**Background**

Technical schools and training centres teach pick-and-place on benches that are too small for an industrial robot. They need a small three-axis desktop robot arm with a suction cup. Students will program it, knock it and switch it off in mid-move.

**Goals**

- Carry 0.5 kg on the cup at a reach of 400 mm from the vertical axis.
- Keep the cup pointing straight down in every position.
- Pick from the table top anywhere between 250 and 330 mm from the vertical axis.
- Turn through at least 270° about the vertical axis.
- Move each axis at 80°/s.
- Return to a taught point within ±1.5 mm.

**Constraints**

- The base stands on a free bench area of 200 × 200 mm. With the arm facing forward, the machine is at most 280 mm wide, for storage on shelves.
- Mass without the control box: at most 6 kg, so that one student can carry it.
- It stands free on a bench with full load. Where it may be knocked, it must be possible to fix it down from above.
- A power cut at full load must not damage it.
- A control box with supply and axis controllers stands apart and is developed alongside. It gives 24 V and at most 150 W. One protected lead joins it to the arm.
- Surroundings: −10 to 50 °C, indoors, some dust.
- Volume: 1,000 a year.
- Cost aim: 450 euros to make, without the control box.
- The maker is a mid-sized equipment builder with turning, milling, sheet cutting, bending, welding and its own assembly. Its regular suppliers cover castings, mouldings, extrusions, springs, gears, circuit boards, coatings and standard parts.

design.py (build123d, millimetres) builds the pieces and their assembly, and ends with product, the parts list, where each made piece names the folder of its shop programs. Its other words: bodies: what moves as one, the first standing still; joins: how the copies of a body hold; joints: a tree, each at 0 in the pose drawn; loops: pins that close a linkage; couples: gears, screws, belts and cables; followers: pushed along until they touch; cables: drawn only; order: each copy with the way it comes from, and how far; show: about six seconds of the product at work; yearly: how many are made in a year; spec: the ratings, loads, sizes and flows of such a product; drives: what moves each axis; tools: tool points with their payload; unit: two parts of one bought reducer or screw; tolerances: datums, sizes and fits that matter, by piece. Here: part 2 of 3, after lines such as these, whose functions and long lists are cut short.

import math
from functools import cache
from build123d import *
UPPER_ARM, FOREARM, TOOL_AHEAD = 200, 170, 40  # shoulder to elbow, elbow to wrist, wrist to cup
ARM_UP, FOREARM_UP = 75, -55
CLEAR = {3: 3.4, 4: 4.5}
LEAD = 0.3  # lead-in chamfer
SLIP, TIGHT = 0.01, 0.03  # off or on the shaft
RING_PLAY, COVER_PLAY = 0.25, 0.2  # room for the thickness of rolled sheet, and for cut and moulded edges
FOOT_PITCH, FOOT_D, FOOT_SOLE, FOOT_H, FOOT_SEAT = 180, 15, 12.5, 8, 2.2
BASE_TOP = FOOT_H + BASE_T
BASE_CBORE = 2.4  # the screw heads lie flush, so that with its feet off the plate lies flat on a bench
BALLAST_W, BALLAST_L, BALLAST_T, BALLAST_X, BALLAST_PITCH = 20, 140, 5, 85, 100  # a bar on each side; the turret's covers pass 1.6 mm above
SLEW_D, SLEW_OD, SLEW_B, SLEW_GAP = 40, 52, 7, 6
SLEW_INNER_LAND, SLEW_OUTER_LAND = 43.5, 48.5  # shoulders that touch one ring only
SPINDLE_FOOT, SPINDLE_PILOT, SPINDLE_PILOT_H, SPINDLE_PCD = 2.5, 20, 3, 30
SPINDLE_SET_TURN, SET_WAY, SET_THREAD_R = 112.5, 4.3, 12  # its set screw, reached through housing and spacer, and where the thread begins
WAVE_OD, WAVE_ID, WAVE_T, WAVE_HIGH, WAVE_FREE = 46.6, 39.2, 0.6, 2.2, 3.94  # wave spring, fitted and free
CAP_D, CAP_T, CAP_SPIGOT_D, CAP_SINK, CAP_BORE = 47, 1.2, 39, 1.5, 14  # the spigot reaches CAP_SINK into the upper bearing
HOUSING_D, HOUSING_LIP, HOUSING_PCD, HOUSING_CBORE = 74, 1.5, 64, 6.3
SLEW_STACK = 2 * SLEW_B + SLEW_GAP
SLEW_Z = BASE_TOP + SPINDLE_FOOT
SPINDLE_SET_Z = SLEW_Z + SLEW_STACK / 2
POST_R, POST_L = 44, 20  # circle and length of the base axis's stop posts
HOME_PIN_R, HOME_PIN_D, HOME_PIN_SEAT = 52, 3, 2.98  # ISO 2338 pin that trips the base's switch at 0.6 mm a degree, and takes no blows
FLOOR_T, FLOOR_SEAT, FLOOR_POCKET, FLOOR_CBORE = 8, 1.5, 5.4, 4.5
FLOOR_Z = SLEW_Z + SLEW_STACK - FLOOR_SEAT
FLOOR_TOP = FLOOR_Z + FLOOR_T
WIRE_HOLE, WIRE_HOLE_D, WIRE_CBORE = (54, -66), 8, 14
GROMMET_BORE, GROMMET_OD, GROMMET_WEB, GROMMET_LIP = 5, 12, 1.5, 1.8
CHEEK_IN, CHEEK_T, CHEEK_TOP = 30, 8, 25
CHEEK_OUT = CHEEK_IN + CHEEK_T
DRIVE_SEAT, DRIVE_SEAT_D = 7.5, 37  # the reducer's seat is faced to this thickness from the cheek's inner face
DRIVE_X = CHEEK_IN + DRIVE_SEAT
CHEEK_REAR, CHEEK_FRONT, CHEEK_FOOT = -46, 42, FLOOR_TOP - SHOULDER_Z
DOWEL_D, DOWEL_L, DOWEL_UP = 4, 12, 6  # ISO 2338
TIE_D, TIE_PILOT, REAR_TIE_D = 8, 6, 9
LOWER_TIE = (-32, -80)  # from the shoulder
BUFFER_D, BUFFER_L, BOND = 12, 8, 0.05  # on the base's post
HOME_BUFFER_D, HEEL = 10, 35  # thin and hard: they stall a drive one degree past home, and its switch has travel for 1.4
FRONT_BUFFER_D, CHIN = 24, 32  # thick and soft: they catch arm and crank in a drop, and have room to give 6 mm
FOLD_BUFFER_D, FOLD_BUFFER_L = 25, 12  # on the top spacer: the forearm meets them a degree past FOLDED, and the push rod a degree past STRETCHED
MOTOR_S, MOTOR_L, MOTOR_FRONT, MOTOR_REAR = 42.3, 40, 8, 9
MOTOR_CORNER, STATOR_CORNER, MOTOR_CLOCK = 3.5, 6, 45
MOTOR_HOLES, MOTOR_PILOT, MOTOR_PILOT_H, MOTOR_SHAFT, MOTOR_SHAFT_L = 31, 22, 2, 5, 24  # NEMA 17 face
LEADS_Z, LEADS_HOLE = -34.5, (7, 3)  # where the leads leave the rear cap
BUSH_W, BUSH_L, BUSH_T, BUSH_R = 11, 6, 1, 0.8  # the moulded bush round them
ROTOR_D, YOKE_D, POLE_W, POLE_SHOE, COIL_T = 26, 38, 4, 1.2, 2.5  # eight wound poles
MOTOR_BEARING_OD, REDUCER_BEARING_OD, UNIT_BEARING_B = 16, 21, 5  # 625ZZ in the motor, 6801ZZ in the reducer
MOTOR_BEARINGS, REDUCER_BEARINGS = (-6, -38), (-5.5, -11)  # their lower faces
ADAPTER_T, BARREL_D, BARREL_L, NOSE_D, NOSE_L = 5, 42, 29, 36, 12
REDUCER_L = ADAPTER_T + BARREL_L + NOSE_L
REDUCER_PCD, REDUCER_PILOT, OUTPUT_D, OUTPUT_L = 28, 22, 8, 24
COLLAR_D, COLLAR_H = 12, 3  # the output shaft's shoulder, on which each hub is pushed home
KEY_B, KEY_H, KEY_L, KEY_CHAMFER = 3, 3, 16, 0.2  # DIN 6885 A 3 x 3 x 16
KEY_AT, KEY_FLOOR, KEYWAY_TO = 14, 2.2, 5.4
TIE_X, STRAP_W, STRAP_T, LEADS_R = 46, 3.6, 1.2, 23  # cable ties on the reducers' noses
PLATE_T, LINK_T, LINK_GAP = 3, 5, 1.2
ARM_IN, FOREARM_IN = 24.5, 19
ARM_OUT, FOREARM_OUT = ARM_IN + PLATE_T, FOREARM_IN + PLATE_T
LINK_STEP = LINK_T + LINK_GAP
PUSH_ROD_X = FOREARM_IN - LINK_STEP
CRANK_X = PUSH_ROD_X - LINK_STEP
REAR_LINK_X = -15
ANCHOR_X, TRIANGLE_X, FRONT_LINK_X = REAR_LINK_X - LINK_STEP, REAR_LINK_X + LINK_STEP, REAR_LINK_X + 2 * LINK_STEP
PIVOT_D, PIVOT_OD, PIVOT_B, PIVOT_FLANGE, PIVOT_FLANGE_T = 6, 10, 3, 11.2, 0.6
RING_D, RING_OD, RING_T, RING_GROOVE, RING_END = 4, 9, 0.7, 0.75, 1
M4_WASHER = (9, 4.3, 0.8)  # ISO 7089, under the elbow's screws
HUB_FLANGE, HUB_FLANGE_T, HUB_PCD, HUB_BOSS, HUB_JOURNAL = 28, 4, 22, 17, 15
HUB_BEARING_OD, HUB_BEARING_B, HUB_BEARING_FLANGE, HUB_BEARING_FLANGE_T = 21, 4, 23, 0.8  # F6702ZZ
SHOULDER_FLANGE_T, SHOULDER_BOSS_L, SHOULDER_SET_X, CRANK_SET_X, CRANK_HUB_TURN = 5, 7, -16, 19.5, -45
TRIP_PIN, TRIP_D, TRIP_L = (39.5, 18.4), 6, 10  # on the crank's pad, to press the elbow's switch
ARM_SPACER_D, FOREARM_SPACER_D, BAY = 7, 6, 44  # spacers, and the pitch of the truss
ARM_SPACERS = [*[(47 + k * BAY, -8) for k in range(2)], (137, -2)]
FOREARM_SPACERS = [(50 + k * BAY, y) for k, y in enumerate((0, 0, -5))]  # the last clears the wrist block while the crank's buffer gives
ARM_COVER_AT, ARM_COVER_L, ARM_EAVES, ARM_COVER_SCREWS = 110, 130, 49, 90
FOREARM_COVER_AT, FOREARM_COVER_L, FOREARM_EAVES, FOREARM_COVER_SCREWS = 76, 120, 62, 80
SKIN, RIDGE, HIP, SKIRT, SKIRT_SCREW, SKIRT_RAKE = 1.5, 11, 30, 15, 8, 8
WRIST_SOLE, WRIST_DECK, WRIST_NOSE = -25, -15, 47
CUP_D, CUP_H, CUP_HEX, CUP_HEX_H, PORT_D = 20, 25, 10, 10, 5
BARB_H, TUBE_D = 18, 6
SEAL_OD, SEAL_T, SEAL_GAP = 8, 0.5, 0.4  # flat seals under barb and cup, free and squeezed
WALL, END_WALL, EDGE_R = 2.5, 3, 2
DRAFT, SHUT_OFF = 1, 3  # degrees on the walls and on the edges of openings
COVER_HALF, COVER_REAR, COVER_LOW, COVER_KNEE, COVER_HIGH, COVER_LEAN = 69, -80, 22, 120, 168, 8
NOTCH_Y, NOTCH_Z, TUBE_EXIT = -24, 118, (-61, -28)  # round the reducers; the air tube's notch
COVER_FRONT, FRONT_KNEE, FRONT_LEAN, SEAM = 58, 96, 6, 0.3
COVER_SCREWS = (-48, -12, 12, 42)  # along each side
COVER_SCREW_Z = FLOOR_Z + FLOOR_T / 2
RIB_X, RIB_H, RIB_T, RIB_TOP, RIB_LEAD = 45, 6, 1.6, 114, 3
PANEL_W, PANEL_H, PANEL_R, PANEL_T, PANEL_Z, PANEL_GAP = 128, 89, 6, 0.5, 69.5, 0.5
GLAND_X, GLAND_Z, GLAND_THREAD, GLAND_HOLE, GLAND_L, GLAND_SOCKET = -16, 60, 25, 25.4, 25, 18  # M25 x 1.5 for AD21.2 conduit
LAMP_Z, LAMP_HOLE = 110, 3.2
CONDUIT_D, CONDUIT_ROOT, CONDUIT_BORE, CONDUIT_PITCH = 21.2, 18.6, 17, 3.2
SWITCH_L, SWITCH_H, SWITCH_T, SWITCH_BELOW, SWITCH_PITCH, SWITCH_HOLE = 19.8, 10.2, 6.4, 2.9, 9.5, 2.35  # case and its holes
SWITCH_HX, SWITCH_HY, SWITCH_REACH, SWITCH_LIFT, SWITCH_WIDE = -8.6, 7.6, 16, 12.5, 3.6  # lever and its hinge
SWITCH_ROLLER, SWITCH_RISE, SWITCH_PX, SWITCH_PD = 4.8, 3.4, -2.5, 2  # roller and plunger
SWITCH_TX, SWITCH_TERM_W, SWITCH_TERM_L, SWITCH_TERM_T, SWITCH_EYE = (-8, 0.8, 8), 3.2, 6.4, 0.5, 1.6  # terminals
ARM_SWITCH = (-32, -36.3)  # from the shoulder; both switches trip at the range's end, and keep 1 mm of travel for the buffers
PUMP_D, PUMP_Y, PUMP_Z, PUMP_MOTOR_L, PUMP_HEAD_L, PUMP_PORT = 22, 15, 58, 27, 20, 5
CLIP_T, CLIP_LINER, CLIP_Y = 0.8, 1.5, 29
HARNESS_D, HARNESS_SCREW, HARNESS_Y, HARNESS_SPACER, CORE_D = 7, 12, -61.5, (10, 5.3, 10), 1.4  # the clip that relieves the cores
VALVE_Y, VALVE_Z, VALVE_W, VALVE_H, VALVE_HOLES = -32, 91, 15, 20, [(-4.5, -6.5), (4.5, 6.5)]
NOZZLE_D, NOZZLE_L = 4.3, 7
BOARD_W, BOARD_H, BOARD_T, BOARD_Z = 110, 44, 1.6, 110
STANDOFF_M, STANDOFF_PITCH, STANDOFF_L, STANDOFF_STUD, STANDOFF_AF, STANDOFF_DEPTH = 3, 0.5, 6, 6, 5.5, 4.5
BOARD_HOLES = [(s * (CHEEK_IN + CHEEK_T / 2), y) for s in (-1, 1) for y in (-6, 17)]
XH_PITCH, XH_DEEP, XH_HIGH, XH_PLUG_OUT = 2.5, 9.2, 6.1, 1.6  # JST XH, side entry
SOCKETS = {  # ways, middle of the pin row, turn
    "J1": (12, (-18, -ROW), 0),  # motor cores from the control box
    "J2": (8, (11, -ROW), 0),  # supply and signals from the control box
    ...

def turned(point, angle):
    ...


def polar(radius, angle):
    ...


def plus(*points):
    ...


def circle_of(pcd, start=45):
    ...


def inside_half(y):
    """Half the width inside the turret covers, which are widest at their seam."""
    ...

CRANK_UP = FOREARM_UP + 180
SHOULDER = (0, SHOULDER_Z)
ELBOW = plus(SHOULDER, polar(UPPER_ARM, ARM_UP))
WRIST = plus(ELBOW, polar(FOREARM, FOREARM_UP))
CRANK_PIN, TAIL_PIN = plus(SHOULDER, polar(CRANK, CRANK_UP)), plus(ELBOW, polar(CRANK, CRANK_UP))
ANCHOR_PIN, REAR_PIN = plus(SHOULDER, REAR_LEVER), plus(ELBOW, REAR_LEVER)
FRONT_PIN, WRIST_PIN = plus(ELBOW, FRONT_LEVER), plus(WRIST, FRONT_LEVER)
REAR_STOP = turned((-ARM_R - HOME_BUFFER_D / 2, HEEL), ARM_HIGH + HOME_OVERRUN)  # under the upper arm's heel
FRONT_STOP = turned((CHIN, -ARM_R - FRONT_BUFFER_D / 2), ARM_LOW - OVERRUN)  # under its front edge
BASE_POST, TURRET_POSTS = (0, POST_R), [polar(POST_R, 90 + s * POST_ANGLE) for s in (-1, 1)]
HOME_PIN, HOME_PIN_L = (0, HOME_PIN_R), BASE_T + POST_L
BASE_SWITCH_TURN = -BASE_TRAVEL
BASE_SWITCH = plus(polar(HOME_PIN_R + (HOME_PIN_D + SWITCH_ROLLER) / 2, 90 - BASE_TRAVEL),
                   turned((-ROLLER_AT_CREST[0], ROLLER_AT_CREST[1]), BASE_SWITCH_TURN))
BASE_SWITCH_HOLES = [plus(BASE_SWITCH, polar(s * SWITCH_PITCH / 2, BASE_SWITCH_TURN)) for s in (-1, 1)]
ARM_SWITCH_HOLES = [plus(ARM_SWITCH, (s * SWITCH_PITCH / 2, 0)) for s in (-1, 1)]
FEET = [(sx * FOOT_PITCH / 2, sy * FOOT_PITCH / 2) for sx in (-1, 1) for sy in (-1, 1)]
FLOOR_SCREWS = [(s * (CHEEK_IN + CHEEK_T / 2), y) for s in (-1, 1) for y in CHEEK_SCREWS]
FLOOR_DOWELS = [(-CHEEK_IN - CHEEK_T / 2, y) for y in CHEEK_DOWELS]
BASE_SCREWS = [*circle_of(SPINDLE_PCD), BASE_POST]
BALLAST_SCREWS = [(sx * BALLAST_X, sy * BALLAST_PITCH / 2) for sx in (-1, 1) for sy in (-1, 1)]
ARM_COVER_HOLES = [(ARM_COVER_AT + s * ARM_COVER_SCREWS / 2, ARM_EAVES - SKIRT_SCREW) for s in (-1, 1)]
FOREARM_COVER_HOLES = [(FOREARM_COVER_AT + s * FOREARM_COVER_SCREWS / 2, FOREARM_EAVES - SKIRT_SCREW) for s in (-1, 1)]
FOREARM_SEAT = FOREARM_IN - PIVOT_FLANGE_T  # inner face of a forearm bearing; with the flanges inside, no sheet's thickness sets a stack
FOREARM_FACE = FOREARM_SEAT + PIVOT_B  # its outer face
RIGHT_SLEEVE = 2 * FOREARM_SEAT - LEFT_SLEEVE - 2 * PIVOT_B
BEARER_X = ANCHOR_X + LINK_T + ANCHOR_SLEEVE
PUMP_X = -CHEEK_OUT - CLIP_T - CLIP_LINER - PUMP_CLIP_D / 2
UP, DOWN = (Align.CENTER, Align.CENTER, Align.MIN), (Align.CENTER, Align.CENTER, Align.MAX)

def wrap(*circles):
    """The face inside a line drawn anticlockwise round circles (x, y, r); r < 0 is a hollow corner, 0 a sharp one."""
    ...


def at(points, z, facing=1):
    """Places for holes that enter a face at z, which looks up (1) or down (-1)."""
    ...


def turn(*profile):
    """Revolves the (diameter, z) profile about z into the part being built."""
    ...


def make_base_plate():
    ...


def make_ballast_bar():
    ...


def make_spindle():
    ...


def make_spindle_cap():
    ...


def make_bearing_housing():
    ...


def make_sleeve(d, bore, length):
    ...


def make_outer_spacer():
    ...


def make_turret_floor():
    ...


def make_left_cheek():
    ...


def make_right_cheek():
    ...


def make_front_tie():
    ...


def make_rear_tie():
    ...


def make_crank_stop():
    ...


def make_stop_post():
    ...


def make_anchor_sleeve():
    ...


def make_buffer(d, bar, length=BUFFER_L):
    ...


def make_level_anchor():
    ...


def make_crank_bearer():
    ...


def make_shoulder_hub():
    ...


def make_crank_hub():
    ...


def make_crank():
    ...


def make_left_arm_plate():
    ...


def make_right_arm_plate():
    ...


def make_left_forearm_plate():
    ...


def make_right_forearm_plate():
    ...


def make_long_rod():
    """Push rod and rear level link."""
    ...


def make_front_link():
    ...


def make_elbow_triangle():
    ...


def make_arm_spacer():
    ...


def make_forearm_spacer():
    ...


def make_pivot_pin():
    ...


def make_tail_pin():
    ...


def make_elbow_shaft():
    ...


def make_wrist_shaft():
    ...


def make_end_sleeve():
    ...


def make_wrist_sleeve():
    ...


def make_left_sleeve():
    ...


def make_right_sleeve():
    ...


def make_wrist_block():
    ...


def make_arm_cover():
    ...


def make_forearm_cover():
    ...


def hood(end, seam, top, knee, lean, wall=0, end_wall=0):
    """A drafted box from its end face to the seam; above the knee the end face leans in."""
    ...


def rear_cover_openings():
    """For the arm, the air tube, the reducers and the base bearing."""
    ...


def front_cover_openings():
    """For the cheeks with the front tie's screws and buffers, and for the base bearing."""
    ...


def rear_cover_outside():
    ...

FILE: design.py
def rear_cover_shell():
    """The cover as moulded."""
    with BuildPart() as cover:
        add(rear_cover_outside())
        add(hood(COVER_REAR, 0, COVER_HIGH, COVER_KNEE, COVER_LEAN, WALL, END_WALL), mode=Mode.SUBTRACT)
        with BuildSketch(Plane.XZ.offset(-COVER_REAR - END_WALL)):  # two ribs, whose ends stand on the turret floor
            with Locations(*[(s * RIB_X, (FLOOR_TOP + RIB_TOP) / 2) for s in (-1, 1)]):
                Rectangle(RIB_T, RIB_TOP - FLOOR_TOP)
        extrude(amount=-RIB_H, taper=DRAFT)
        with BuildSketch(Plane.YZ):  # their lead-in, which lifts the cover onto the floor
            with Locations((COVER_REAR + END_WALL + RIB_H, FLOOR_TOP)):
                RegularPolygon(RIB_LEAD, 4)
        extrude(amount=RIB_X + RIB_T, both=True, mode=Mode.SUBTRACT)
        add(rear_cover_openings(), mode=Mode.SUBTRACT)
        for d, z in ((GLAND_HOLE, GLAND_Z), (LAMP_HOLE, LAMP_Z)):
            with Locations(Plane((GLAND_X, COVER_REAR, z), z_dir=(0, -1, 0))):
                Hole(d / 2, 2 * END_WALL)
    return cover.part


def front_cover_outside():
    return hood(COVER_FRONT, SEAM, NOTCH_Z - 1, FRONT_KNEE, FRONT_LEAN)


def front_cover_shell():
    """The cover as moulded."""
    with BuildPart() as cover:
        add(front_cover_outside())
        add(hood(COVER_FRONT, SEAM, NOTCH_Z - 1, FRONT_KNEE, FRONT_LEAN, WALL, WALL), mode=Mode.SUBTRACT)
        add(front_cover_openings(), mode=Mode.SUBTRACT)
    return cover.part


def make_turret_cover(shell, screws):
    with BuildPart() as cover:
        add(shell)
        with Locations(*[Plane((0, y, COVER_SCREW_Z), z_dir=(1, 0, 0)) for y in screws]):
            Hole(CLEAR[3] / 2)
    return cover.part


def make_rear_cover():
    return make_turret_cover(rear_cover_shell(), COVER_SCREWS[:2])


def make_front_cover():
    return make_turret_cover(front_cover_shell(), COVER_SCREWS[2:])


def panel_outline():
    with BuildSketch() as outline:
        RectangleRounded(PANEL_W, PANEL_H, PANEL_R)
        for d, z in ((GLAND_HOLE, GLAND_Z), (LAMP_HOLE, LAMP_Z)):
            with Locations((GLAND_X, z - PANEL_Z)):
                Circle(d / 2, mode=Mode.SUBTRACT)
    return outline.face()


def make_rear_panel():
    with BuildPart() as panel:
        extrude(panel_outline(), PANEL_T)
    return panel.part


def make_junction_board():
    with BuildPart() as board:
        with BuildSketch():
            Rectangle(BOARD_W, BOARD_H)
            with Locations(*BOARD_HOLES):
                Circle(3.2 / 2, mode=Mode.SUBTRACT)
        extrude(amount=BOARD_T)
    return board.part


# ---- Bought: stepper motor, its face on z = 0 and its leads at -y
def motor_block(top, length, corner):
    with BuildSketch(Plane.XY.offset(top)) as section:
        Rectangle(MOTOR_S, MOTOR_S)
        chamfer(section.vertices(), corner)
    extrude(section.sketch, -length)


MOTOR_SCREWS = circle_of(MOTOR_HOLES * math.sqrt(2))
LEAD_OUTLET = Plane((0, -MOTOR_S / 2, LEADS_Z), x_dir=(1, 0, 0), z_dir=(0, -1, 0))


def make_motor_caps():
    with BuildPart() as caps:
        motor_block(0, MOTOR_FRONT, MOTOR_CORNER)
        motor_block(MOTOR_REAR - MOTOR_L, MOTOR_REAR, MOTOR_CORNER)
        Cylinder(MOTOR_PILOT / 2, MOTOR_PILOT_H, align=UP)
        Hole(MOTOR_SHAFT / 2 + 0.05)
        with Locations((0, 0, COIL_T + 0.5 - MOTOR_FRONT)):  # room for the coils' ends
            Cylinder(YOKE_D / 2, MOTOR_L - MOTOR_FRONT - MOTOR_REAR + 2 * COIL_T + 1, align=DOWN, mode=Mode.SUBTRACT)
        with Locations((0, 0, MOTOR_BEARINGS[1])):
            Cylinder(MOTOR_BEARING_OD / 2, MOTOR_BEARINGS[0] - MOTOR_BEARINGS[1] + UNIT_BEARING_B, align=UP, mode=Mode.SUBTRACT)
        with at(MOTOR_SCREWS, 0):
            Hole(3 / 2, 4.5)
        with at(MOTOR_SCREWS, -MOTOR_L, -1):
            Hole(2.8, 1.2)  # the case screws' heads lie in these
        with BuildSketch(LEAD_OUTLET):
            Rectangle(*LEADS_HOLE)
        extrude(amount=-1.5, mode=Mode.SUBTRACT)
    return caps.part


def make_motor_bush():
    with BuildPart() as bush:
        with BuildSketch(LEAD_OUTLET):
            RectangleRounded(BUSH_W, BUSH_L, BUSH_R)
            Rectangle(*LEADS_HOLE, mode=Mode.SUBTRACT)
        extrude(amount=BUSH_T)
    return bush.part


def make_motor_stator():
    with BuildPart() as stator:
        motor_block(-MOTOR_FRONT, MOTOR_L - MOTOR_FRONT - MOTOR_REAR, STATOR_CORNER)
        Hole(ROTOR_D / 2 + 0.1)
        with BuildSketch():
            Circle(YOKE_D / 2)
            Circle(ROTOR_D / 2 + POLE_SHOE, mode=Mode.SUBTRACT)
            with PolarLocations(YOKE_D / 2, 8):
                Rectangle(YOKE_D / 2, POLE_W, mode=Mode.SUBTRACT)
        extrude(amount=-MOTOR_L, mode=Mode.SUBTRACT)
    return stator.part


def make_motor_coils():
    stack, deep = MOTOR_L - MOTOR_FRONT - MOTOR_REAR, (YOKE_D - ROTOR_D) / 2 - POLE_SHOE - 0.8
    with BuildPart() as coils:
        with BuildSketch(*[Plane.YZ.rotated((0, 0, 45 * k)).offset(ROTOR_D / 2 + POLE_SHOE) for k in range(8)]):
            with Locations((0, -MOTOR_FRONT - stack / 2)):
                RectangleRounded(POLE_W + 2 * COIL_T, stack + 2 * COIL_T, COIL_T)
                Rectangle(POLE_W, stack, mode=Mode.SUBTRACT)
        extrude(amount=deep)
    return coils.part


def make_unit_bearings(shaft, od, places):
    """The two shielded bearings on a motor's or a reducer's shaft."""
    bore, b = shaft + 0.04, UNIT_BEARING_B
    face = [(bore, 0), (bore + 2.5, 0), (bore + 2.5, 0.4), (od - 2.5, 0.4), (od - 2.5, 0), (od, 0)]
    with BuildPart() as bearings:
        for z in places:
            turn(*[(d, z + h) for d, h in face], *[(d, z + b - h) for d, h in face[::-1]])
    return bearings.part


def motor_shaft(extra=0):
    with BuildSketch() as section:
        Circle(MOTOR_SHAFT / 2 + extra)
        with Locations((0, MOTOR_SHAFT - 0.5)):
            Rectangle(MOTOR_SHAFT, MOTOR_SHAFT, mode=Mode.SUBTRACT)
    return section.sketch


def make_motor_rotor():
    with BuildPart() as rotor:
        rear, front = MOTOR_REAR - MOTOR_L + 0.5, -MOTOR_FRONT - 0.5
        turn((0, 1 - MOTOR_L), (MOTOR_SHAFT, 1 - MOTOR_L), (MOTOR_SHAFT, rear), (ROTOR_D, rear), (ROTOR_D, front), (MOTOR_SHAFT, front),
             (MOTOR_SHAFT, 9), (0, 9))
        extrude(motor_shaft(), MOTOR_SHAFT_L)
    return rotor.part


# ---- Bought: planetary reducer, its mounting face on z = 0 and its shaft toward +z
RING_GEAR, SUN_D, PLANETS_Z = 36, 4, -21  # pitch circles of 108 and 12 teeth


def make_reducer_housing():
    with BuildPart() as housing:
        motor_block(ADAPTER_T - REDUCER_L, ADAPTER_T, MOTOR_CORNER)
        turn((0, ADAPTER_T - REDUCER_L), (BARREL_D, ADAPTER_T - REDUCER_L), (BARREL_D, -NOSE_L), (NOSE_D, -NOSE_L), (NOSE_D, 0),
             (REDUCER_PILOT - 2 * SLIP, 0),
             (REDUCER_PILOT - 2 * SLIP, 2 - LEAD), (REDUCER_PILOT - 2 * LEAD, 2), (0, 2))
        with Locations((0, 0, -NOSE_L - 1)):
            Cylinder(RING_GEAR / 2, BARREL_L - 1, align=DOWN, mode=Mode.SUBTRACT)
        with Locations(*[(0, 0, z) for z in REDUCER_BEARINGS]):
            Cylinder(REDUCER_BEARING_OD / 2, UNIT_BEARING_B, align=UP, mode=Mode.SUBTRACT)
        with at([(0, 0)], -REDUCER_L, -1):
            CounterBoreHole(COLLAR_D / 2 + 0.05, MOTOR_PILOT / 2 + SLIP, ADAPTER_T)
        with at(MOTOR_SCREWS, 2 - REDUCER_L):
            Hole(CLEAR[3] / 2, 2)
            Cylinder(3, REDUCER_L, align=UP, mode=Mode.SUBTRACT)
        with at(circle_of(REDUCER_PCD, 0), 0):
            Hole(3 / 2, 9)
    return housing.part


def make_reducer_sun():
    with BuildPart() as sun:
        start = 9 - REDUCER_L
        turn((0, start), (10, start), (10, PLANETS_Z - 0.5), (SUN_D, PLANETS_Z - 0.5), (SUN_D, PLANETS_Z + 5), (0, PLANETS_Z + 5))
        extrude(Plane.XY.offset(start) * motor_shaft(), MOTOR_SHAFT_L - 9, mode=Mode.SUBTRACT)
    return sun.part


def make_reducer_output():
    with BuildPart() as output:
        web = PLANETS_Z + 5.3
        turn((0, web), (30, web), (30, -NOSE_L - 1.1), (COLLAR_D - SLIP, -NOSE_L - 1.1), (COLLAR_D - SLIP, COLLAR_H), (OUTPUT_D - SLIP, COLLAR_H),
             (OUTPUT_D - SLIP, OUTPUT_L - 0.5), (OUTPUT_D - 1, OUTPUT_L), (0, OUTPUT_L))
        with Locations((0, 0, web)), PolarLocations((RING_GEAR + SUN_D) / 4, 3):
            Cylinder((RING_GEAR - SUN_D) / 4 - 0.1, 5.3, align=DOWN)  # planets
        with BuildSketch(Plane.YZ.offset(KEY_FLOOR)):
            with Locations((0, KEY_AT)):
                SlotOverall(KEY_L, KEY_B, rotation=90)
        extrude(amount=KEY_B, mode=Mode.SUBTRACT)
    return output.part


def make_key():
    with BuildPart() as key:
        with BuildSketch():
            SlotOverall(KEY_L, KEY_B)
        extrude(amount=KEY_H)
        chamfer(key.faces().sort_by(Axis.Z)[0].edges() + key.faces().sort_by(Axis.Z)[-1].edges(), KEY_CHAMFER)
    return key.part


# ---- Bought: bearings. A flanged one has its flange's seat on z = 0 and its body toward -z
def make_flanged_outer(bore, od, width, flange, flange_t):
    land, lip, z = od - 0.33 * (od - bore), od - 0.2 * (od - bore), flange_t - width
    with BuildPart() as ring:
        turn((lip, z), (od - 0.3, z), (od, z + 0.15), (od, 0), (flange, 0), (flange, flange_t), (lip, flange_t), (lip, flange_t - 0.3),
             (land, flange_t - 0.3), (land, z + 0.3), (lip, z + 0.3))
    return ring.part


def make_flanged_inner(bore, od, width, flange, flange_t):
    land, shield, z = bore + 0.35 * (od - bore), od - 0.33 * (od - bore) - 0.04, flange_t - width
    with BuildPart() as ring:
        turn((bore, z), (land, z), (land, z + 0.35), (shield, z + 0.35), (shield, flange_t - 0.35), (land, flange_t - 0.35),
             (land, flange_t), (bore, flange_t))
    return ring.part


PIVOT_BEARING = (PIVOT_D, PIVOT_OD, PIVOT_B, PIVOT_FLANGE, PIVOT_FLANGE_T)
HUB_BEARING = (HUB_JOURNAL, HUB_BEARING_OD, HUB_BEARING_B, HUB_BEARING_FLANGE, HUB_BEARING_FLANGE_T)


def raceway(play=0):
    """The outer ring's land and groove; shields and balls are drawn with the inner ring."""
    land, groove, middle = SLEW_OUTER_LAND - 0.7 - play, SLEW_OUTER_LAND + 0.7 - play, SLEW_B / 2
    return [(land, 0.5), (land, middle - 1.2), (groove, middle - 0.5), (groove, middle + 0.5), (land, middle + 1.2), (land, SLEW_B - 0.5)]


def make_slew_outer():
    bore = raceway()[0][0]
    with BuildPart() as ring:
        turn((SLEW_OD, 0), (bore, 0), *raceway()[1:-1], (bore, SLEW_B), (SLEW_OD, SLEW_B))
    return ring.part


def make_slew_inner():
    land = SLEW_INNER_LAND + 0.7
    with BuildPart() as ring:
        turn((SLEW_D, 0), (land, 0), (land, 0.5), *raceway(0.04), (land, SLEW_B - 0.5), (land, SLEW_B), (SLEW_D, SLEW_B))
    return ring.part


def make_wave_spring():
    """Three waves, at its fitted height."""
    def rim(d):
        return Edge.make_spline([(*polar(d / 2, a), (WAVE_HIGH - WAVE_T) * math.cos(math.radians(1.5 * a)) ** 2) for a in range(0, 360, 10)],
                                periodic=True)

    with BuildPart() as spring:
        extrude(Face.make_surface_from_curves(rim(WAVE_ID), rim(WAVE_OD)), WAVE_T, dir=(0, 0, 1))
    return spring.part


# ---- Bought: fasteners. The face that bears is on z = 0, the shank points to -z
def shank(d, length):
    return [(0, -length), (0.77 * d, -length), (d, 0.12 * d - length)]


def socket(across, top, depth):
    with BuildSketch(Plane.XY.offset(top)) as hexagon:
        RegularPolygon(across / 2, 6, major_radius=False)
    extrude(hexagon.sketch, -depth, mode=Mode.SUBTRACT)


def make_cap_screw(d, length):
    head, key = {2: (3.8, 1.5), 3: (5.5, 2.5), 4: (7, 3)}[d]
    with BuildPart() as screw:
        turn(*shank(d, length), (d, 0), (head, 0), (head, 0.9 * d), (0.9 * head, d), (0, d))
        socket(key, d, 0.55 * d)
    return screw.part


def make_button_screw(d, length):
    head, high, key = {3: (5.7, 1.65, 2), 4: (7.6, 2.2, 2.5), 5: (9.5, 2.75, 3)}[d]
    with BuildPart() as screw:
        turn(*shank(d, length), (d, 0), (head, 0), (head, high), (0, high))
        fillet(screw.edges().group_by(Axis.Z)[-1], 0.85 * high)
        socket(key, high, 0.65 * high)
    return screw.part


def make_countersunk_screw(d, length):
    with BuildPart() as screw:
        turn(*shank(d, length), (d, -0.62 * d), (2.24 * d, 0), (0, 0))
        socket(2, 0, 1.2)
    return screw.part


def make_pan_screw(d, length):
    head, high = {2: (4, 1.6), 3: (5.6, 2.4)}[d]
    with BuildPart() as screw:
        turn(*shank(d, length), (d, 0), (head, 0), (head, high), (0, high))
        fillet(screw.edges().group_by(Axis.Z)[-1], 0.5 * high)
        with Locations((0, 0, high)), PolarLocations(0, 2, angular_range=180):
            Box(0.55 * head, 0.13 * head, 0.6 * high, align=DOWN, mode=Mode.SUBTRACT)
    return screw.part


def make_set_screw(d, length):
    with BuildPart() as screw:
        turn(*shank(d, length), (d, 0), (0, 0))
        socket(d / 2, 0, 1.5)
    return screw.part


def make_dowel(d, length):
    with BuildPart() as dowel:
        Cylinder(d / 2, length, align=UP)
        chamfer(dowel.edges().filter_by(GeomType.CIRCLE), 0.1 * d)
    return dowel.part


def make_retaining_ring():
    with BuildPart() as ring:
        with BuildSketch():
            Circle(RING_OD / 2)
            Circle(RING_D / 2, mode=Mode.SUBTRACT)
            Polygon((0, -1.67), (1.5, -1.67), (RING_OD / 2, -2.6), (RING_OD / 2, 2.6), (1.5, 1.67), (0, 1.67), align=None, mode=Mode.SUBTRACT)
        extrude(amount=RING_T)
    return ring.part


def hexagon(across, start, length):
    with BuildSketch(Plane.XY.offset(start)) as section:
        RegularPolygon(across / 2, 6, major_radius=False)
    extrude(section.sketch, length)


def make_standoff():
    with BuildPart() as standoff:
        Cylinder(0.59 * STANDOFF_AF, STANDOFF_L, align=UP)
        chamfer(standoff.edges().filter_by(GeomType.CIRCLE), 0.08 * STANDOFF_AF)  # turned ends, which cut the hexagon's corners
        with BuildSketch():
            RegularPolygon(STANDOFF_AF / 2, 6, major_radius=False, rotation=30)
        extrude(amount=STANDOFF_L, mode=Mode.INTERSECT)
        with Locations((0, 0, STANDOFF_L)):
            Cylinder(STANDOFF_M / 2, STANDOFF_DEPTH, align=DOWN, mode=Mode.SUBTRACT)  # female thread, at its major diameter
        Cylinder(STANDOFF_M / 2 - 0.65 * STANDOFF_PITCH, 1.5 * STANDOFF_PITCH, align=DOWN)  # undercut
        with Locations((0, 0, -1.5 * STANDOFF_PITCH)):
            Cylinder(STANDOFF_M / 2, STANDOFF_STUD - 1.5 * STANDOFF_PITCH, align=DOWN)  # stud
        chamfer(standoff.edges().group_by(Axis.Z)[0], 0.6 * STANDOFF_PITCH)
    return standoff.part


# ---- Bought: feet, grommet, conduit and its fitting, cable ties
def make_foot():
    with BuildPart() as foot:
        Cone(FOOT_SOLE / 2, FOOT_D / 2, FOOT_H, align=DOWN)
        fillet(foot.edges().group_by(Axis.Z)[0], 1)
        with at([(0, 0)], -FOOT_H, -1):
            CounterBoreHole(3.3 / 2, 6.8 / 2, FOOT_H - FOOT_SEAT)
    return foot.part


def make_grommet():
    with BuildPart() as grommet:
        with Locations((0, 0, GROMMET_LIP / 2), (0, 0, -GROMMET_WEB - GROMMET_LIP / 2)):
            Cylinder(GROMMET_OD / 2, GROMMET_LIP)
        fillet(grommet.edges().filter_by(GeomType.CIRCLE), 0.4 * GROMMET_LIP)
        Cylinder(WIRE_HOLE_D / 2, GROMMET_WEB, align=DOWN)
        Hole(GROMMET_BORE / 2)
    return grommet.part


def make_conduit_fitting():
    with BuildPart() as fitting:
        hexagon(28, 0, 5)
        Cylinder(15.2, 5, align=UP, mode=Mode.INTERSECT)
        turn((0, -10), (GLAND_THREAD - 1.5, -10), (GLAND_THREAD, -9.2), (GLAND_THREAD, 0), (27.6, 0), (27.6, GLAND_L - 6),
             (29.5, GLAND_L - 5), (29.5, GLAND_L - 3),
             (28.5, GLAND_L - 2.5), (26.5, GLAND_L - 2.5), (26.5, GLAND_L - 0.5), (25.5, GLAND_L), (0, GLAND_L))
        with at([(0, 0)], GLAND_L):
            CounterBoreHole(19 / 2, CONDUIT_D / 2, GLAND_SOCKET)
    return fitting.part


def make_lock_nut():
    with BuildPart() as nut:
        hexagon(30, 0, 3.5)
        Hole(GLAND_THREAD / 2)
    return nut.part


CONDUIT_MOUTH = (GLAND_X, COVER_REAR - GLAND_L - 1, GLAND_Z)
CONDUIT_WAY = [CONDUIT_MOUTH, (-10.5, -126, 57), (5, -142, 48), (25, -153, 36), (51, -157, 25), (79, -157, 17), (110, -153, 12), (138, -148, 11.5),
               (165, -131, 11.5), (194, -95, 11.5), (229, -43, 11.5), (260, -3, 11.5), (288, 21, 11.5)]  # it runs on to the control box


def make_conduit():
    start, points = Vector(GLAND_X, COVER_REAR - GLAND_L + GLAND_SOCKET, GLAND_Z), [Vector(p) for p in CONDUIT_WAY]
    aims = [Vector(0, -1, 0), *[(b - a).normalized() for a, b in zip(points, points[2:] + points[-1:])]]
    way = Wire([Edge.make_line(start, points[0]), *[Edge.make_spline(points[k:k + 2], aims[k:k + 2]) for k in range(len(points) - 1)]])

    def ring(s, d):
        along = way.tangent_at(s / way.length)
        return Wire.make_circle(d / 2, Plane(way.position_at(s / way.length), along.cross(Vector(0, 0, 1)), along))

    ribs = int(way.length / CONDUIT_PITCH) - 1
    steps = [((k + f) * CONDUIT_PITCH, d) for k in range(ribs) for f, d in ((0, CONDUIT_D), (0.5, CONDUIT_D), (0.75, CONDUIT_ROOT))][:-1]
    outside = [ring(s, d) for s, d in steps]
    bore = [ring(s, CONDUIT_BORE) for s, _ in steps[:-2:6] + steps[-1:]]
    ends = [Face(outside[k], [bore[k]]) for k in (0, -1)]
    with BuildPart() as conduit:
        add(Solid(Shell([*Shell.make_loft(outside, ruled=True).faces(), *Shell.make_loft(bore, ruled=True).faces(), *ends])), clean=False)
    return conduit.part


def make_cable_tie():
    """Drawn round a reducer's nose and the leads beside it, with its head on top."""
    loop = lambda t: wrap((0, 0, NOSE_D / 2 + t), (*polar(LEADS_R, 270 - MOTOR_CLOCK), 2.2 + t))
    with BuildPart() as tie:
        extrude(loop(STRAP_T), STRAP_W / 2, both=True)
        with Locations((0, NOSE_D / 2 + 2.5)):
            head = Box(6, 5, 5, mode=Mode.PRIVATE)
        add(head.fillet(1, head.edges()))
        extrude(loop(0), STRAP_W, both=True, mode=Mode.SUBTRACT)
    return tie.part


def make_lead_clip():
    with BuildPart() as clip:
        Box(22, 10, 4.5, align=UP)
        fillet(clip.edges().filter_by(Axis.Y).group_by(Axis.Z)[-1], 2)
        with Locations((0, 0, 0.6)):
            Box(18, 10, 2.9, align=UP, mode=Mode.SUBTRACT)
    return clip.part


# ---- Bought: roller-lever microswitch, lying on z = 0 with its lever at +y
def make_switch_case():
    top = SWITCH_H - SWITCH_BELOW
    with BuildPart() as case:
        with Locations((0, top - SWITCH_H / 2, SWITCH_T / 2)):
            Box(SWITCH_L, SWITCH_H, SWITCH_T)
        chamfer(case.edges().filter_by(Axis.Z), 0.4)
        with Locations((-SWITCH_PITCH / 2, 0, SWITCH_T / 2), (SWITCH_PITCH / 2, 0, SWITCH_T / 2)):
            Cylinder(SWITCH_HOLE / 2, SWITCH_T, mode=Mode.SUBTRACT)
        with Locations((SWITCH_PX, top - 1.4, SWITCH_T / 2)):
            Box(SWITCH_PD + 0.9, 2.8, SWITCH_PD + 0.1, mode=Mode.SUBTRACT)  # the plunger's guide
        with Locations((SWITCH_HX, SWITCH_HY, SWITCH_T / 2)):
            Cylinder(0.65, SWITCH_WIDE + 0.2, mode=Mode.SUBTRACT)  # groove for the lever's hinge
        with BuildSketch(Plane.XY.offset(SWITCH_T - 1.2)):
            with Locations((0, top - SWITCH_H / 2)):
                Rectangle(SWITCH_L, SWITCH_H)
                Rectangle(SWITCH_L - 0.4, SWITCH_H - 0.4, mode=Mode.SUBTRACT)
        extrude(amount=0.15, mode=Mode.SUBTRACT)  # joint of case and cover
    return case.part


def make_switch_lever():
    under = (SWITCH_PX - SWITCH_HX) * math.tan(math.radians(SWITCH_LIFT)) + SWITCH_HY  # the lever's height over the plunger
    foot = SWITCH_H - SWITCH_BELOW - 1
    with BuildPart() as lever:
        with Locations(Location((SWITCH_HX, SWITCH_HY, SWITCH_T / 2), (0, 0, SWITCH_LIFT))):
            Cylinder(0.6, SWITCH_WIDE)  # rolled end, the hinge
            with Locations((SWITCH_REACH / 2, 0, 0)):
                Box(SWITCH_REACH, 0.3, SWITCH_WIDE)
            if SWITCH_ROLLER:
                with Locations((SWITCH_REACH, SWITCH_RISE / 2 + 0.3, SWITCH_WIDE / 2 - 0.15),
                               (SWITCH_REACH, SWITCH_RISE / 2 + 0.3, 0.15 - SWITCH_WIDE / 2)):
                    Box(2, SWITCH_RISE + 0.9, 0.3)  # ears
                with Locations((SWITCH_REACH, SWITCH_RISE, 0)):
                    Cylinder(SWITCH_ROLLER / 2, SWITCH_WIDE - 0.6)
                    Cylinder(0.6, SWITCH_WIDE + 0.4)
        with Locations(Location((SWITCH_PX, (under - 0.1 + foot) / 2, SWITCH_T / 2), (90, 0, 0))):
            Cylinder(SWITCH_PD / 2, under - 0.1 - foot)  # the plunger, which follows the lever
    return lever.part


def make_switch_terminals():
    with BuildPart() as tabs:
        with Locations(*[(x, -SWITCH_BELOW - SWITCH_TERM_L / 2, SWITCH_T / 2) for x in SWITCH_TX]):
            Box(SWITCH_TERM_T, SWITCH_TERM_L, SWITCH_TERM_W)
        if SWITCH_EYE:
            with Locations(*[Location((x, -SWITCH_BELOW - SWITCH_TERM_L + 2.2, SWITCH_T / 2), (0, 90, 0)) for x in SWITCH_TX]):
                Cylinder(SWITCH_EYE / 2, 2, mode=Mode.SUBTRACT)
    return tabs.part


# ---- Bought: air parts
def nozzle(x, y, z, way):
    with Locations(Plane((x, y, z), z_dir=(0, 0, way))):
        Cylinder(NOZZLE_D / 2, NOZZLE_L, align=UP)
        Cylinder(1.2, NOZZLE_L, align=UP, mode=Mode.SUBTRACT)


def make_pump():
    """The motor lies below z = 0, the diaphragm head above; the inlet is at +x."""
    with BuildPart() as pump:
        turn((0, -PUMP_MOTOR_L - 2), (7, -PUMP_MOTOR_L - 2), (7, -PUMP_MOTOR_L), (PUMP_D, -PUMP_MOTOR_L), (PUMP_D, 0), (PUMP_D + 2, 0),
             (PUMP_D + 2, PUMP_HEAD_L - 1), (PUMP_D, PUMP_HEAD_L), (0, PUMP_HEAD_L))
        for s in (-1, 1):
            nozzle(s * PUMP_PORT, 0, PUMP_HEAD_L, 1)
            with Locations((0, s * 7, -PUMP_MOTOR_L)):
                Box(2, 0.5, 3, align=DOWN)
    return pump.part


def make_valve():
    """The pump's port is below, the cup's above; two screws pass through it beside the ports."""
    with BuildPart() as valve:
        Box(VALVE_W, VALVE_W, VALVE_H)
        with Locations((0, 0, VALVE_H / 2)):
            Cylinder(6, 5, align=UP)
        nozzle(0, 0, VALVE_H / 2 + 5, 1)
        nozzle(0, 0, -VALVE_H / 2, -1)
        with Locations(Plane((0, 6, VALVE_H / 2 + 2.5), z_dir=(0, 1, 0))):
            Hole(1, 3)  # vent
        with Locations(*[Plane((VALVE_W / 2, *point), z_dir=(1, 0, 0)) for point in VALVE_HOLES]):
            Hole(CLEAR[3] / 2)
        with Locations(*[(-4, -VALVE_W / 2 - 1.5, z) for z in (1, 5)]):
            Box(2, 3, 0.5)
    return valve.part


def make_clip_band(d, screw):
    r, b = d / 2 + CLIP_LINER + CLIP_T / 2, 1.5 + CLIP_T / 2
    centre, upper, end = r + CLIP_T / 2, 1.5 * CLIP_T + 0.2, screw + 6
    fall = math.degrees(math.asin((centre - upper - b) / (r + b)))
    bend = (r + b) * math.cos(math.radians(fall))
    with BuildPart() as band:
        with BuildLine(Plane.XZ) as path:
            Line((end, CLIP_T / 2), (0, CLIP_T / 2))
            CenterArc((0, centre), r, -90, -270 - fall)
            CenterArc((bend, upper + b), b, 180 - fall, 90 + fall)
            Line((bend, upper), (end, upper))
        with BuildSketch(Plane((end, 0, CLIP_T / 2), x_dir=(0, 1, 0), z_dir=(-1, 0, 0))):
            Rectangle(12, CLIP_T)
        sweep(path=path.line)
        with Locations((screw, 0)):
            Cylinder(5.3 / 2, 8, mode=Mode.SUBTRACT)
    return band.part


def make_clip_liner(d, arc):
    with BuildPart() as liner:
        with BuildSketch(Plane.YZ):
            with Locations((0, CLIP_T + CLIP_LINER / 2)):
                Rectangle(14.4, CLIP_LINER)
        revolve(axis=Axis((0, 0, CLIP_T + CLIP_LINER + d / 2), (0, 1, 0)), revolution_arc=arc)
    return liner.part


def make_barb():
    with BuildPart() as barb:
        hexagon(8, 0, 4)
        teeth = [p for z in (7, 10.5, 14) for p in ((4, z), (4.8, z))]
        turn(*shank(PORT_D, 4.5), (PORT_D, 0), (4, 0), *teeth, (3.8, BARB_H), (0, BARB_H))
        Hole(2.5 / 2)
    return barb.part


def make_cup_stem():
    with BuildPart() as stem:
        hexagon(CUP_HEX, 0, -CUP_HEX_H)
        turn((0, -CUP_HEX_H - 5), (7, -CUP_HEX_H - 5), (7, 0), (PORT_D, 0), (PORT_D, 4), (PORT_D - 1, 4.5), (0, 4.5))
        Hole(2.5 / 2)
    return stem.part

def make_cup():
    neck, fold, wall = 5, (CUP_H - 5) / 2.6, 3
    outside = [(10, 0), (14, -1), (14, -neck + 1), (10, -neck)]
    for k in range(2):
        outside += [(18.4, -neck - (k + 0.45) * fold), (18.4, -neck - (k + 0.55) * fold), (14.8, -neck - (k + 1) * fold)]
    outside += [(CUP_D, -CUP_H)]
    with BuildPart() as cup:
        turn(*outside, *[(d - wall, z) for d, z in outside[:2:-1]], (10 - wall, 0))
    return cup.part


# ---- Bought: JST XH sockets and plugs, on the board at z = 0 with the mouth toward -y
def plug_section(ways, grip=0):
    with BuildSketch(Plane.XZ.offset(3)) as section:
        with Locations((0, XH_HIGH / 2)):
            Rectangle((ways - 1) * XH_PITCH + 3.2 + grip, 4.1)
            with Locations((-XH_PITCH * (ways - 1) / 2, 2.3)):
                Rectangle(1, 0.5)  # the key
    return section.sketch


def make_socket(ways):
    with BuildPart() as body:
        with Locations((0, 1 - XH_DEEP / 2, 0)):
            Box((ways - 1) * XH_PITCH + 4.9, XH_DEEP + 2, XH_HIGH, align=UP)
        extrude(plug_section(ways), XH_DEEP, mode=Mode.SUBTRACT)
    return body.part


def make_plug(ways):
    with BuildPart() as body:
        extrude(plug_section(ways, grip=0.06), XH_DEEP - 3 + XH_PLUG_OUT)  # friction lock
    return body.part


# ---- Placing
def side(x, point, elevation=0):
    """A frame across the arm: z along +x, at (y, z) = point, its x at that elevation."""
    return Location(Plane.YZ.offset(x)) * Location((*point, 0), (0, 0, elevation))


def facing(x, point, way, elevation=0):
    """The same, with z along +x (1) or -x (-1)."""
    return side(x, point, elevation) * Rotation(90 - 90 * way, 0, 0)


def level(point, z, way=1, angle=0):
    """A frame at (x, y) = point, with z up (1) or down (-1)."""
    return Location((*point, z), (0, 0, angle)) * Rotation(90 - 90 * way, 0, 0)


def on_turret(point):
    return plus(SHOULDER, point)


def on_arm(point):
    return plus(SHOULDER, turned(point, ARM_UP))


def on_forearm(point):
    return plus(ELBOW, turned(point, FOREARM_UP))


def set_screw_at(x, point, elevation):
    """Its tip bears on an 8 mm shaft."""
    return side(x, point, elevation) * Location((OUTPUT_D / 2 + 4, 0, 0), (0, 90, 0))


SIDES = (-1, 1)
CRANK_HUB_UP = CRANK_UP + CRANK_HUB_TURN
DRIVES = [level((0, 0), FLOOR_TOP, -1, 180), facing(-DRIVE_X, SHOULDER, 1, -MOTOR_CLOCK), facing(DRIVE_X, SHOULDER, -1, 180 - MOTOR_CLOCK)]  # base, shoulder, elbow
MOTORS = [drive * Pos(0, 0, -REDUCER_L) for drive in DRIVES]
OUTPUTS = [level((0, 0), FLOOR_TOP, -1), facing(-DRIVE_X, SHOULDER, 1, ARM_UP), facing(DRIVE_X, SHOULDER, -1, CRANK_HUB_UP)]
SWITCHES = [level(BASE_SWITCH, FLOOR_Z, -1, BASE_SWITCH_TURN),
            *[facing(x, on_turret(ARM_SWITCH), -1, 180) for x in (CHEEK_IN, CHEEK_IN - SWITCH_T)]]
SWITCH_WASHERS = [*[level(p, FLOOR_TOP) for p in BASE_SWITCH_HOLES], *[side(CHEEK_OUT, on_turret(p)) for p in ARM_SWITCH_HOLES]]
BOARD = Location(Plane.XZ.offset(STANDOFF_L - CHEEK_REAR)) * Pos(0, BOARD_Z)
SOCKET_AT = {name: BOARD * Location((*point, BOARD_T), (0, 0, angle)) for name, (_, point, angle) in SOCKETS.items()}
CLIP = Location(Plane((-CHEEK_OUT, CLIP_Y, PUMP_Z), x_dir=(0, 0, 1), z_dir=(-1, 0, 0)))
HARNESS_CLIP = level((GLAND_X, HARNESS_Y), FLOOR_TOP + HARNESS_SPACER[2], 1, 180)
PUMP = Location(Plane((PUMP_X, PUMP_Y, PUMP_Z), x_dir=(0, 0, -1), z_dir=(0, -1, 0)))
VALVE = Pos(-CHEEK_OUT - VALVE_W / 2, VALVE_Y, VALVE_Z)
TOOL_Y, BARB_Z, STEM_Z = WRIST[0] + TOOL_AHEAD, WRIST[1] + WRIST_DECK + SEAL_GAP, WRIST[1] + WRIST_SOLE - SEAL_GAP
TOOL_POINT = [0, TOOL_Y, STEM_Z - CUP_HEX_H - CUP_H]
# Pins: place, left face and body of the plate that holds it, the way it points, the plate's thickness, the link that it carries
PINS = [(CRANK_PIN, CRANK_X, "crank", 1, LINK_T, "push rod"), (ANCHOR_PIN, ANCHOR_X, "turret", 1, LINK_T, "rear link"),
        (REAR_PIN, TRIANGLE_X, "triangle", -1, LINK_T, "rear link"), (FRONT_PIN, TRIANGLE_X, "triangle", 1, LINK_T, "front link"),
        (WRIST_PIN, TRIANGLE_X, "wrist", 1, LINK_T, "front link"), (TAIL_PIN, FOREARM_IN, "forearm", -1, PLATE_T, "push rod")]
PIN_AT = [facing(x + t * (way < 0), point, way) for point, x, _, way, t, _ in PINS]
LINKS = {"push rod": (PUSH_ROD_X, "Long rod-1"), "rear link": (REAR_LINK_X, "Long rod-2"), "front link": (FRONT_LINK_X, "Front link-1")}
# Pivot bearings: x of the flange's seat, place, the way the flange faces, the plate and its body, the shaft's body
BEARINGS = [(LINKS[link][0] + LINK_T * (s > 0), point, s, LINKS[link][1], link, body) for point, _, body, _, _, link in PINS for s in SIDES]
BEARINGS += [(TRIANGLE_X + 2 * (PIVOT_B - PIVOT_FLANGE_T) * (s > 0), ELBOW, s, "Elbow triangle-1", "triangle", "upper arm") for s in SIDES]
BEARINGS += [(s * FOREARM_IN, point, -s, plate, "forearm", body)
             for s, plate in zip(SIDES, ("Left forearm plate-1", "Right forearm plate-1"))
             for point, body in ((ELBOW, "upper arm"), (WRIST, "wrist"))]
HUB_BEARINGS = [facing(ARM_IN, SHOULDER, -1), facing(BEARER_X + LINK_T, SHOULDER, 1)]  # in the right arm plate, and in the bearer
# Retaining rings: place and body
RINGS = [(place * Pos(0, 0, t + LINK_STEP + PIVOT_FLANGE_T + RING_PLAY), body) for place, (_, _, body, _, t, _) in zip(PIN_AT, PINS)]
SPINDLE_SET = Location(Plane((*polar(OUTPUT_D / 2 + 4, SPINDLE_SET_TURN), SPINDLE_SET_Z), z_dir=(*polar(1, SPINDLE_SET_TURN), 0)))
REDUCER_SCREWS = [drive * Pos(*p, t - 0.04) for drive, t in zip(DRIVES, (FLOOR_T - FLOOR_POCKET, DRIVE_SEAT, DRIVE_SEAT)) for p in circle_of(REDUCER_PCD, 0)]

if __name__ == "__main__":
    cap_screw, button_screw, pan_screw = cache(make_cap_screw), cache(make_button_screw), cache(make_pan_screw)
    sunk_screw, set_screw, post, long_rod = make_countersunk_screw(3, 12), make_set_screw(4, 4), make_stop_post(), make_long_rod()

    def each(piece, places):
        return [place * piece for place in places]

    def ways(count):
        return [SOCKET_AT[name] for name in SOCKETS if SOCKETS[name][0] == count]

    assembly = Compound(children=[
        Pos(0, 0, FOOT_H) * make_base_plate(),  # Base plate-1
        *each(make_foot(), [level(p, FOOT_H) for p in FEET]),  # Foot
        *each(pan_screw(3, 8), [level(p, FOOT_H - FOOT_SEAT, -1) for p in FEET]),  # Foot screw
        Pos(0, 0, BASE_TOP) * make_spindle(),  # Spindle-1
        *each(button_screw(4, 10), [level(p, FOOT_H + BASE_CBORE, -1) for p in BASE_SCREWS]),  # Base screw
        *each(make_ballast_bar(), [Pos(s * BALLAST_X, 0, BASE_TOP) for s in SIDES]),  # Ballast bar
        *each(button_screw(4, 8), [level(p, FOOT_H + BASE_CBORE, -1) for p in BALLAST_SCREWS]),  # Ballast screw
        *each(make_slew_inner(), [Pos(0, 0, SLEW_Z + k * (SLEW_B + SLEW_GAP)) for k in range(2)]),  # Base bearing inner ring
        *each(make_slew_outer(), [Pos(0, 0, SLEW_Z + k * (SLEW_B + SLEW_GAP)) for k in range(2)]),  # Base bearing outer ring
        Pos(0, 0, SLEW_Z + SLEW_B) * make_outer_spacer(),  # Outer spacer-1
        Pos(0, 0, SLEW_Z + SLEW_STACK) * make_wave_spring(),  # Wave spring-1
        Pos(0, 0, SLEW_Z + SLEW_STACK + WAVE_HIGH) * make_spindle_cap(),  # Spindle cap-1
        *each(sunk_screw, [level(p, SLEW_Z + SLEW_STACK + WAVE_HIGH + CAP_T - 0.04) for p in circle_of(SPINDLE_PCD, 0)]),  # Cap screw
        Pos(0, 0, SLEW_Z - HOUSING_LIP) * make_bearing_housing(),  # Bearing housing-1
        *each(cap_screw(4, 20), [level(p, SLEW_Z - HOUSING_LIP + HOUSING_CBORE, -1) for p in circle_of(HOUSING_PCD)]),  # Housing screw
        *each(post, [level(BASE_POST, BASE_TOP), *[level(p, FLOOR_Z, -1) for p in TURRET_POSTS]]),  # Stop post
        *each(cap_screw(4, 16), [level(p, FLOOR_TOP) for p in TURRET_POSTS]),  # Post screw
        level(BASE_POST, BASE_TOP + POST_L - BUFFER_L) * make_buffer(BUFFER_D, TIE_D),  # Buffer-1
        level(HOME_PIN, FOOT_H) * make_dowel(HOME_PIN_D, HOME_PIN_L),  # Home pin-1

        Pos(0, 0, FLOOR_Z) * make_turret_floor(),  # Turret floor-1
        side(-CHEEK_OUT, SHOULDER) * make_left_cheek(),  # Left cheek-1
        side(CHEEK_IN, SHOULDER) * make_right_cheek(),  # Right cheek-1
        *each(make_dowel(DOWEL_D, DOWEL_L), [level(p, FLOOR_TOP + DOWEL_UP - DOWEL_L) for p in FLOOR_DOWELS]),  # Dowel
        *each(cap_screw(4, 12), [level(p, FLOOR_Z + FLOOR_CBORE, -1) for p in FLOOR_SCREWS]),  # Cheek screw
        side(ANCHOR_X, SHOULDER) * make_level_anchor(),  # Level anchor-1
        *each(make_anchor_sleeve(), [side(x, on_turret(REAR_STOP)) for x in (-CHEEK_IN, ANCHOR_X + LINK_T)]),  # Anchor sleeve
        side(BEARER_X, SHOULDER) * make_crank_bearer(),  # Crank bearer-1
        side(BEARER_X + LINK_T, on_turret(REAR_STOP)) * make_crank_stop(),  # Crank stop-1
        side(-CHEEK_IN, on_turret(LOWER_TIE)) * make_rear_tie(),  # Rear tie-1
        side(-CHEEK_IN, on_turret(FRONT_STOP)) * make_front_tie(),  # Front tie-1
        facing(-CHEEK_OUT, on_turret(REAR_STOP), -1) * cap_screw(4, 40),  # Anchor screw-1
        *each(cap_screw(4, 16), [facing(s * CHEEK_OUT, on_turret(p), s) for s in SIDES for p in (LOWER_TIE, FRONT_STOP)]),  # Tie screw
        *each(make_buffer(HOME_BUFFER_D, TIE_D), [side(x, on_turret(REAR_STOP)) for x in (-CHEEK_IN, CRANK_X + LINK_T - LEAD - BUFFER_L)]),  # Home buffer
        *each(make_buffer(FRONT_BUFFER_D, TIE_D), [side(x, on_turret(FRONT_STOP)) for x in (-CHEEK_IN, CRANK_X + (LINK_T - BUFFER_L) / 2, CHEEK_IN - BUFFER_L)]),  # Front buffer

        *each(make_motor_caps(), MOTORS),  # Motor caps
        *each(make_motor_bush(), MOTORS),  # Motor bush
        *each(make_motor_stator(), MOTORS),  # Motor stator
        *each(make_motor_coils(), MOTORS),  # Motor coils
        *each(make_unit_bearings(MOTOR_SHAFT, MOTOR_BEARING_OD, MOTOR_BEARINGS), MOTORS),  # Motor bearings
        *each(make_motor_rotor(), MOTORS),  # Motor rotor
        *each(make_reducer_housing(), DRIVES),  # Reducer housing
        *each(make_unit_bearings(COLLAR_D, REDUCER_BEARING_OD, REDUCER_BEARINGS), DRIVES),  # Reducer bearings
        *each(make_reducer_sun(), DRIVES),  # Reducer sun
        *each(make_reducer_output(), OUTPUTS),  # Reducer output
        *each(make_key(), [output * Location((KEY_FLOOR, 0, KEY_AT), (0, 90, 0)) for output in OUTPUTS]),  # Key
        *each(cap_screw(3, 6), [motor * Pos(*p, 2) for motor in MOTORS for p in MOTOR_SCREWS]),  # Thread-locked motor screw
        *each(make_countersunk_screw(3, 8), REDUCER_SCREWS[:4]),  # Base reducer screw
        *each(sunk_screw, REDUCER_SCREWS[4:]),  # Reducer screw
        *each(make_cable_tie(), [side(s * TIE_X, SHOULDER) for s in SIDES]),  # Cable tie
        MOTORS[2] * Location((0, -MOTOR_S / 2, 1), (90, 0, 0)) * make_lead_clip(),  # Lead clip-1

        side(-ARM_OUT, SHOULDER, ARM_UP) * make_left_arm_plate(),  # Left arm plate-1
        side(ARM_IN, SHOULDER, ARM_UP) * make_right_arm_plate(),  # Right arm plate-1
        side(-ARM_IN, SHOULDER, ARM_UP) * make_shoulder_hub(),  # Shoulder hub-1
        side(CRANK_X, SHOULDER, CRANK_HUB_UP) * make_crank_hub(),  # Crank hub-1
        side(CRANK_X, SHOULDER, CRANK_UP) * make_crank(),  # Crank-1
        side(CRANK_X + LINK_T, on_turret(turned(TRIP_PIN, CRANK_UP))) * make_sleeve(TRIP_D, 3, TRIP_L),  # Trip pin-1
        facing(CRANK_X, on_turret(turned(TRIP_PIN, CRANK_UP)), -1) * button_screw(3, 10),  # Trip screw-1
        *each(button_screw(3, 8), [facing(x, on_turret(turned(p, up)), -1) for x, up in ((-ARM_OUT, ARM_UP), (CRANK_X - HUB_FLANGE_T, CRANK_HUB_UP)) for p in circle_of(HUB_PCD)]),  # Hub screw
        *each(set_screw, [set_screw_at(SHOULDER_SET_X, SHOULDER, ARM_UP - 90), set_screw_at(CRANK_SET_X, SHOULDER, CRANK_HUB_UP - 90), SPINDLE_SET]),  # Set screw
        *each(make_flanged_outer(*HUB_BEARING), HUB_BEARINGS),  # Hub bearing outer ring
        *each(make_flanged_inner(*HUB_BEARING), HUB_BEARINGS),  # Hub bearing inner ring
        *each(make_arm_spacer(), [side(-ARM_IN, on_arm(p)) for p in ARM_SPACERS]),  # Arm spacer
        *each(make_buffer(FOLD_BUFFER_D, ARM_SPACER_D, FOLD_BUFFER_L), [facing(s * ARM_IN, on_arm(ARM_SPACERS[-1]), -s) for s in SIDES]),  # Fold buffer
        side(-ARM_OUT, ELBOW) * make_elbow_shaft(),  # Elbow shaft-1
        *each(make_sleeve(*M4_WASHER), [facing(s * ARM_OUT, ELBOW, s) for s in SIDES]),  # Elbow washer
        *each(button_screw(4, 8), [facing(s * x, point, s) for x, point in ((ARM_OUT + M4_WASHER[2], ELBOW), (FOREARM_FACE, WRIST)) for s in SIDES]),  # Shaft screw
        *each(make_end_sleeve(), [facing(s * FOREARM_FACE, ELBOW, s) for s in SIDES]),  # End sleeve
        side(-FOREARM_SEAT, ELBOW) * make_left_sleeve(),  # Left sleeve-1
        side(FOREARM_SEAT - RIGHT_SLEEVE, ELBOW) * make_right_sleeve(),  # Right sleeve-1
        side(-FOREARM_OUT, ELBOW, FOREARM_UP) * make_left_forearm_plate(),  # Left forearm plate-1
        side(FOREARM_IN, ELBOW, FOREARM_UP) * make_right_forearm_plate(),  # Right forearm plate-1
        *each(make_forearm_spacer(), [side(-FOREARM_IN, on_forearm(p)) for p in FOREARM_SPACERS]),  # Forearm spacer
        *each(button_screw(3, 8), [facing(s * ARM_OUT, on_arm(p), s) for s in SIDES for p in ARM_SPACERS]),  # Spacer screw
        *each(button_screw(3, 8), [facing(s * FOREARM_OUT, on_forearm(p), s) for s in SIDES for p in FOREARM_SPACERS]),  # Spacer screw
        side(PUSH_ROD_X, CRANK_PIN, ARM_UP) * long_rod,  # Long rod-1
        side(REAR_LINK_X, ANCHOR_PIN, ARM_UP) * long_rod,  # Long rod-2
        side(FRONT_LINK_X, FRONT_PIN, FOREARM_UP) * make_front_link(),  # Front link-1
        side(TRIANGLE_X, ELBOW) * make_elbow_triangle(),  # Elbow triangle-1
        *each(make_pivot_pin(), PIN_AT[:-1]),  # Pivot pin
        PIN_AT[-1] * make_tail_pin(),  # Tail pin-1
        *each(make_flanged_outer(*PIVOT_BEARING), [facing(*b[:3]) for b in BEARINGS]),  # Pivot bearing outer ring
        *each(make_flanged_inner(*PIVOT_BEARING), [facing(*b[:3]) for b in BEARINGS]),  # Pivot bearing inner ring
        *each(make_retaining_ring(), [place for place, _ in RINGS]),  # Retaining ring
        side(0, WRIST) * make_wrist_block(),  # Wrist block-1
        side(-FOREARM_FACE, WRIST) * make_wrist_shaft(),  # Wrist shaft-1
        *each(make_wrist_sleeve(), [facing(s * FOREARM_SEAT, WRIST, -s) for s in SIDES]),  # Wrist sleeve
        *each(make_sleeve(SEAL_OD, PORT_D, SEAL_T), [Pos(0, TOOL_Y, z) for z in (WRIST[1] + WRIST_DECK, WRIST[1] + WRIST_SOLE - SEAL_T)]),  # Port seal
        Pos(0, TOOL_Y, BARB_Z) * make_barb(),  # Hose barb-1
        Pos(0, TOOL_Y, STEM_Z) * make_cup_stem(),  # Suction cup stem-1
        Pos(0, TOOL_Y, STEM_Z - CUP_HEX_H) * make_cup(),  # Suction cup-1

        side(0, on_arm((ARM_COVER_AT, ARM_EAVES)), ARM_UP) * Rotation(-90, 0, 0) * make_arm_cover(),  # Arm cover-1
        side(0, on_forearm((FOREARM_COVER_AT, FOREARM_EAVES)), FOREARM_UP) * Rotation(-90, 0, 0) * make_forearm_cover(),  # Forearm cover-1
        *each(pan_screw(3, 5), [facing(s * (ARM_OUT + SKIN + 0.09), on_arm(p), s) for s in SIDES for p in ARM_COVER_HOLES]),  # Arm cover screw
        *each(pan_screw(3, 5), [facing(s * (FOREARM_OUT + SKIN + 0.09), on_forearm(p), s) for s in SIDES for p in FOREARM_COVER_HOLES]),  # Arm cover screw
        Location() * make_rear_cover(),  # Rear cover-1
        Location() * make_front_cover(),  # Front cover-1
        *each(pan_screw(3, 8), [facing(s * (inside_half(y) + WALL + 0.03), (y, COVER_SCREW_Z), s) for s in SIDES for y in COVER_SCREWS]),  # Turret cover screw
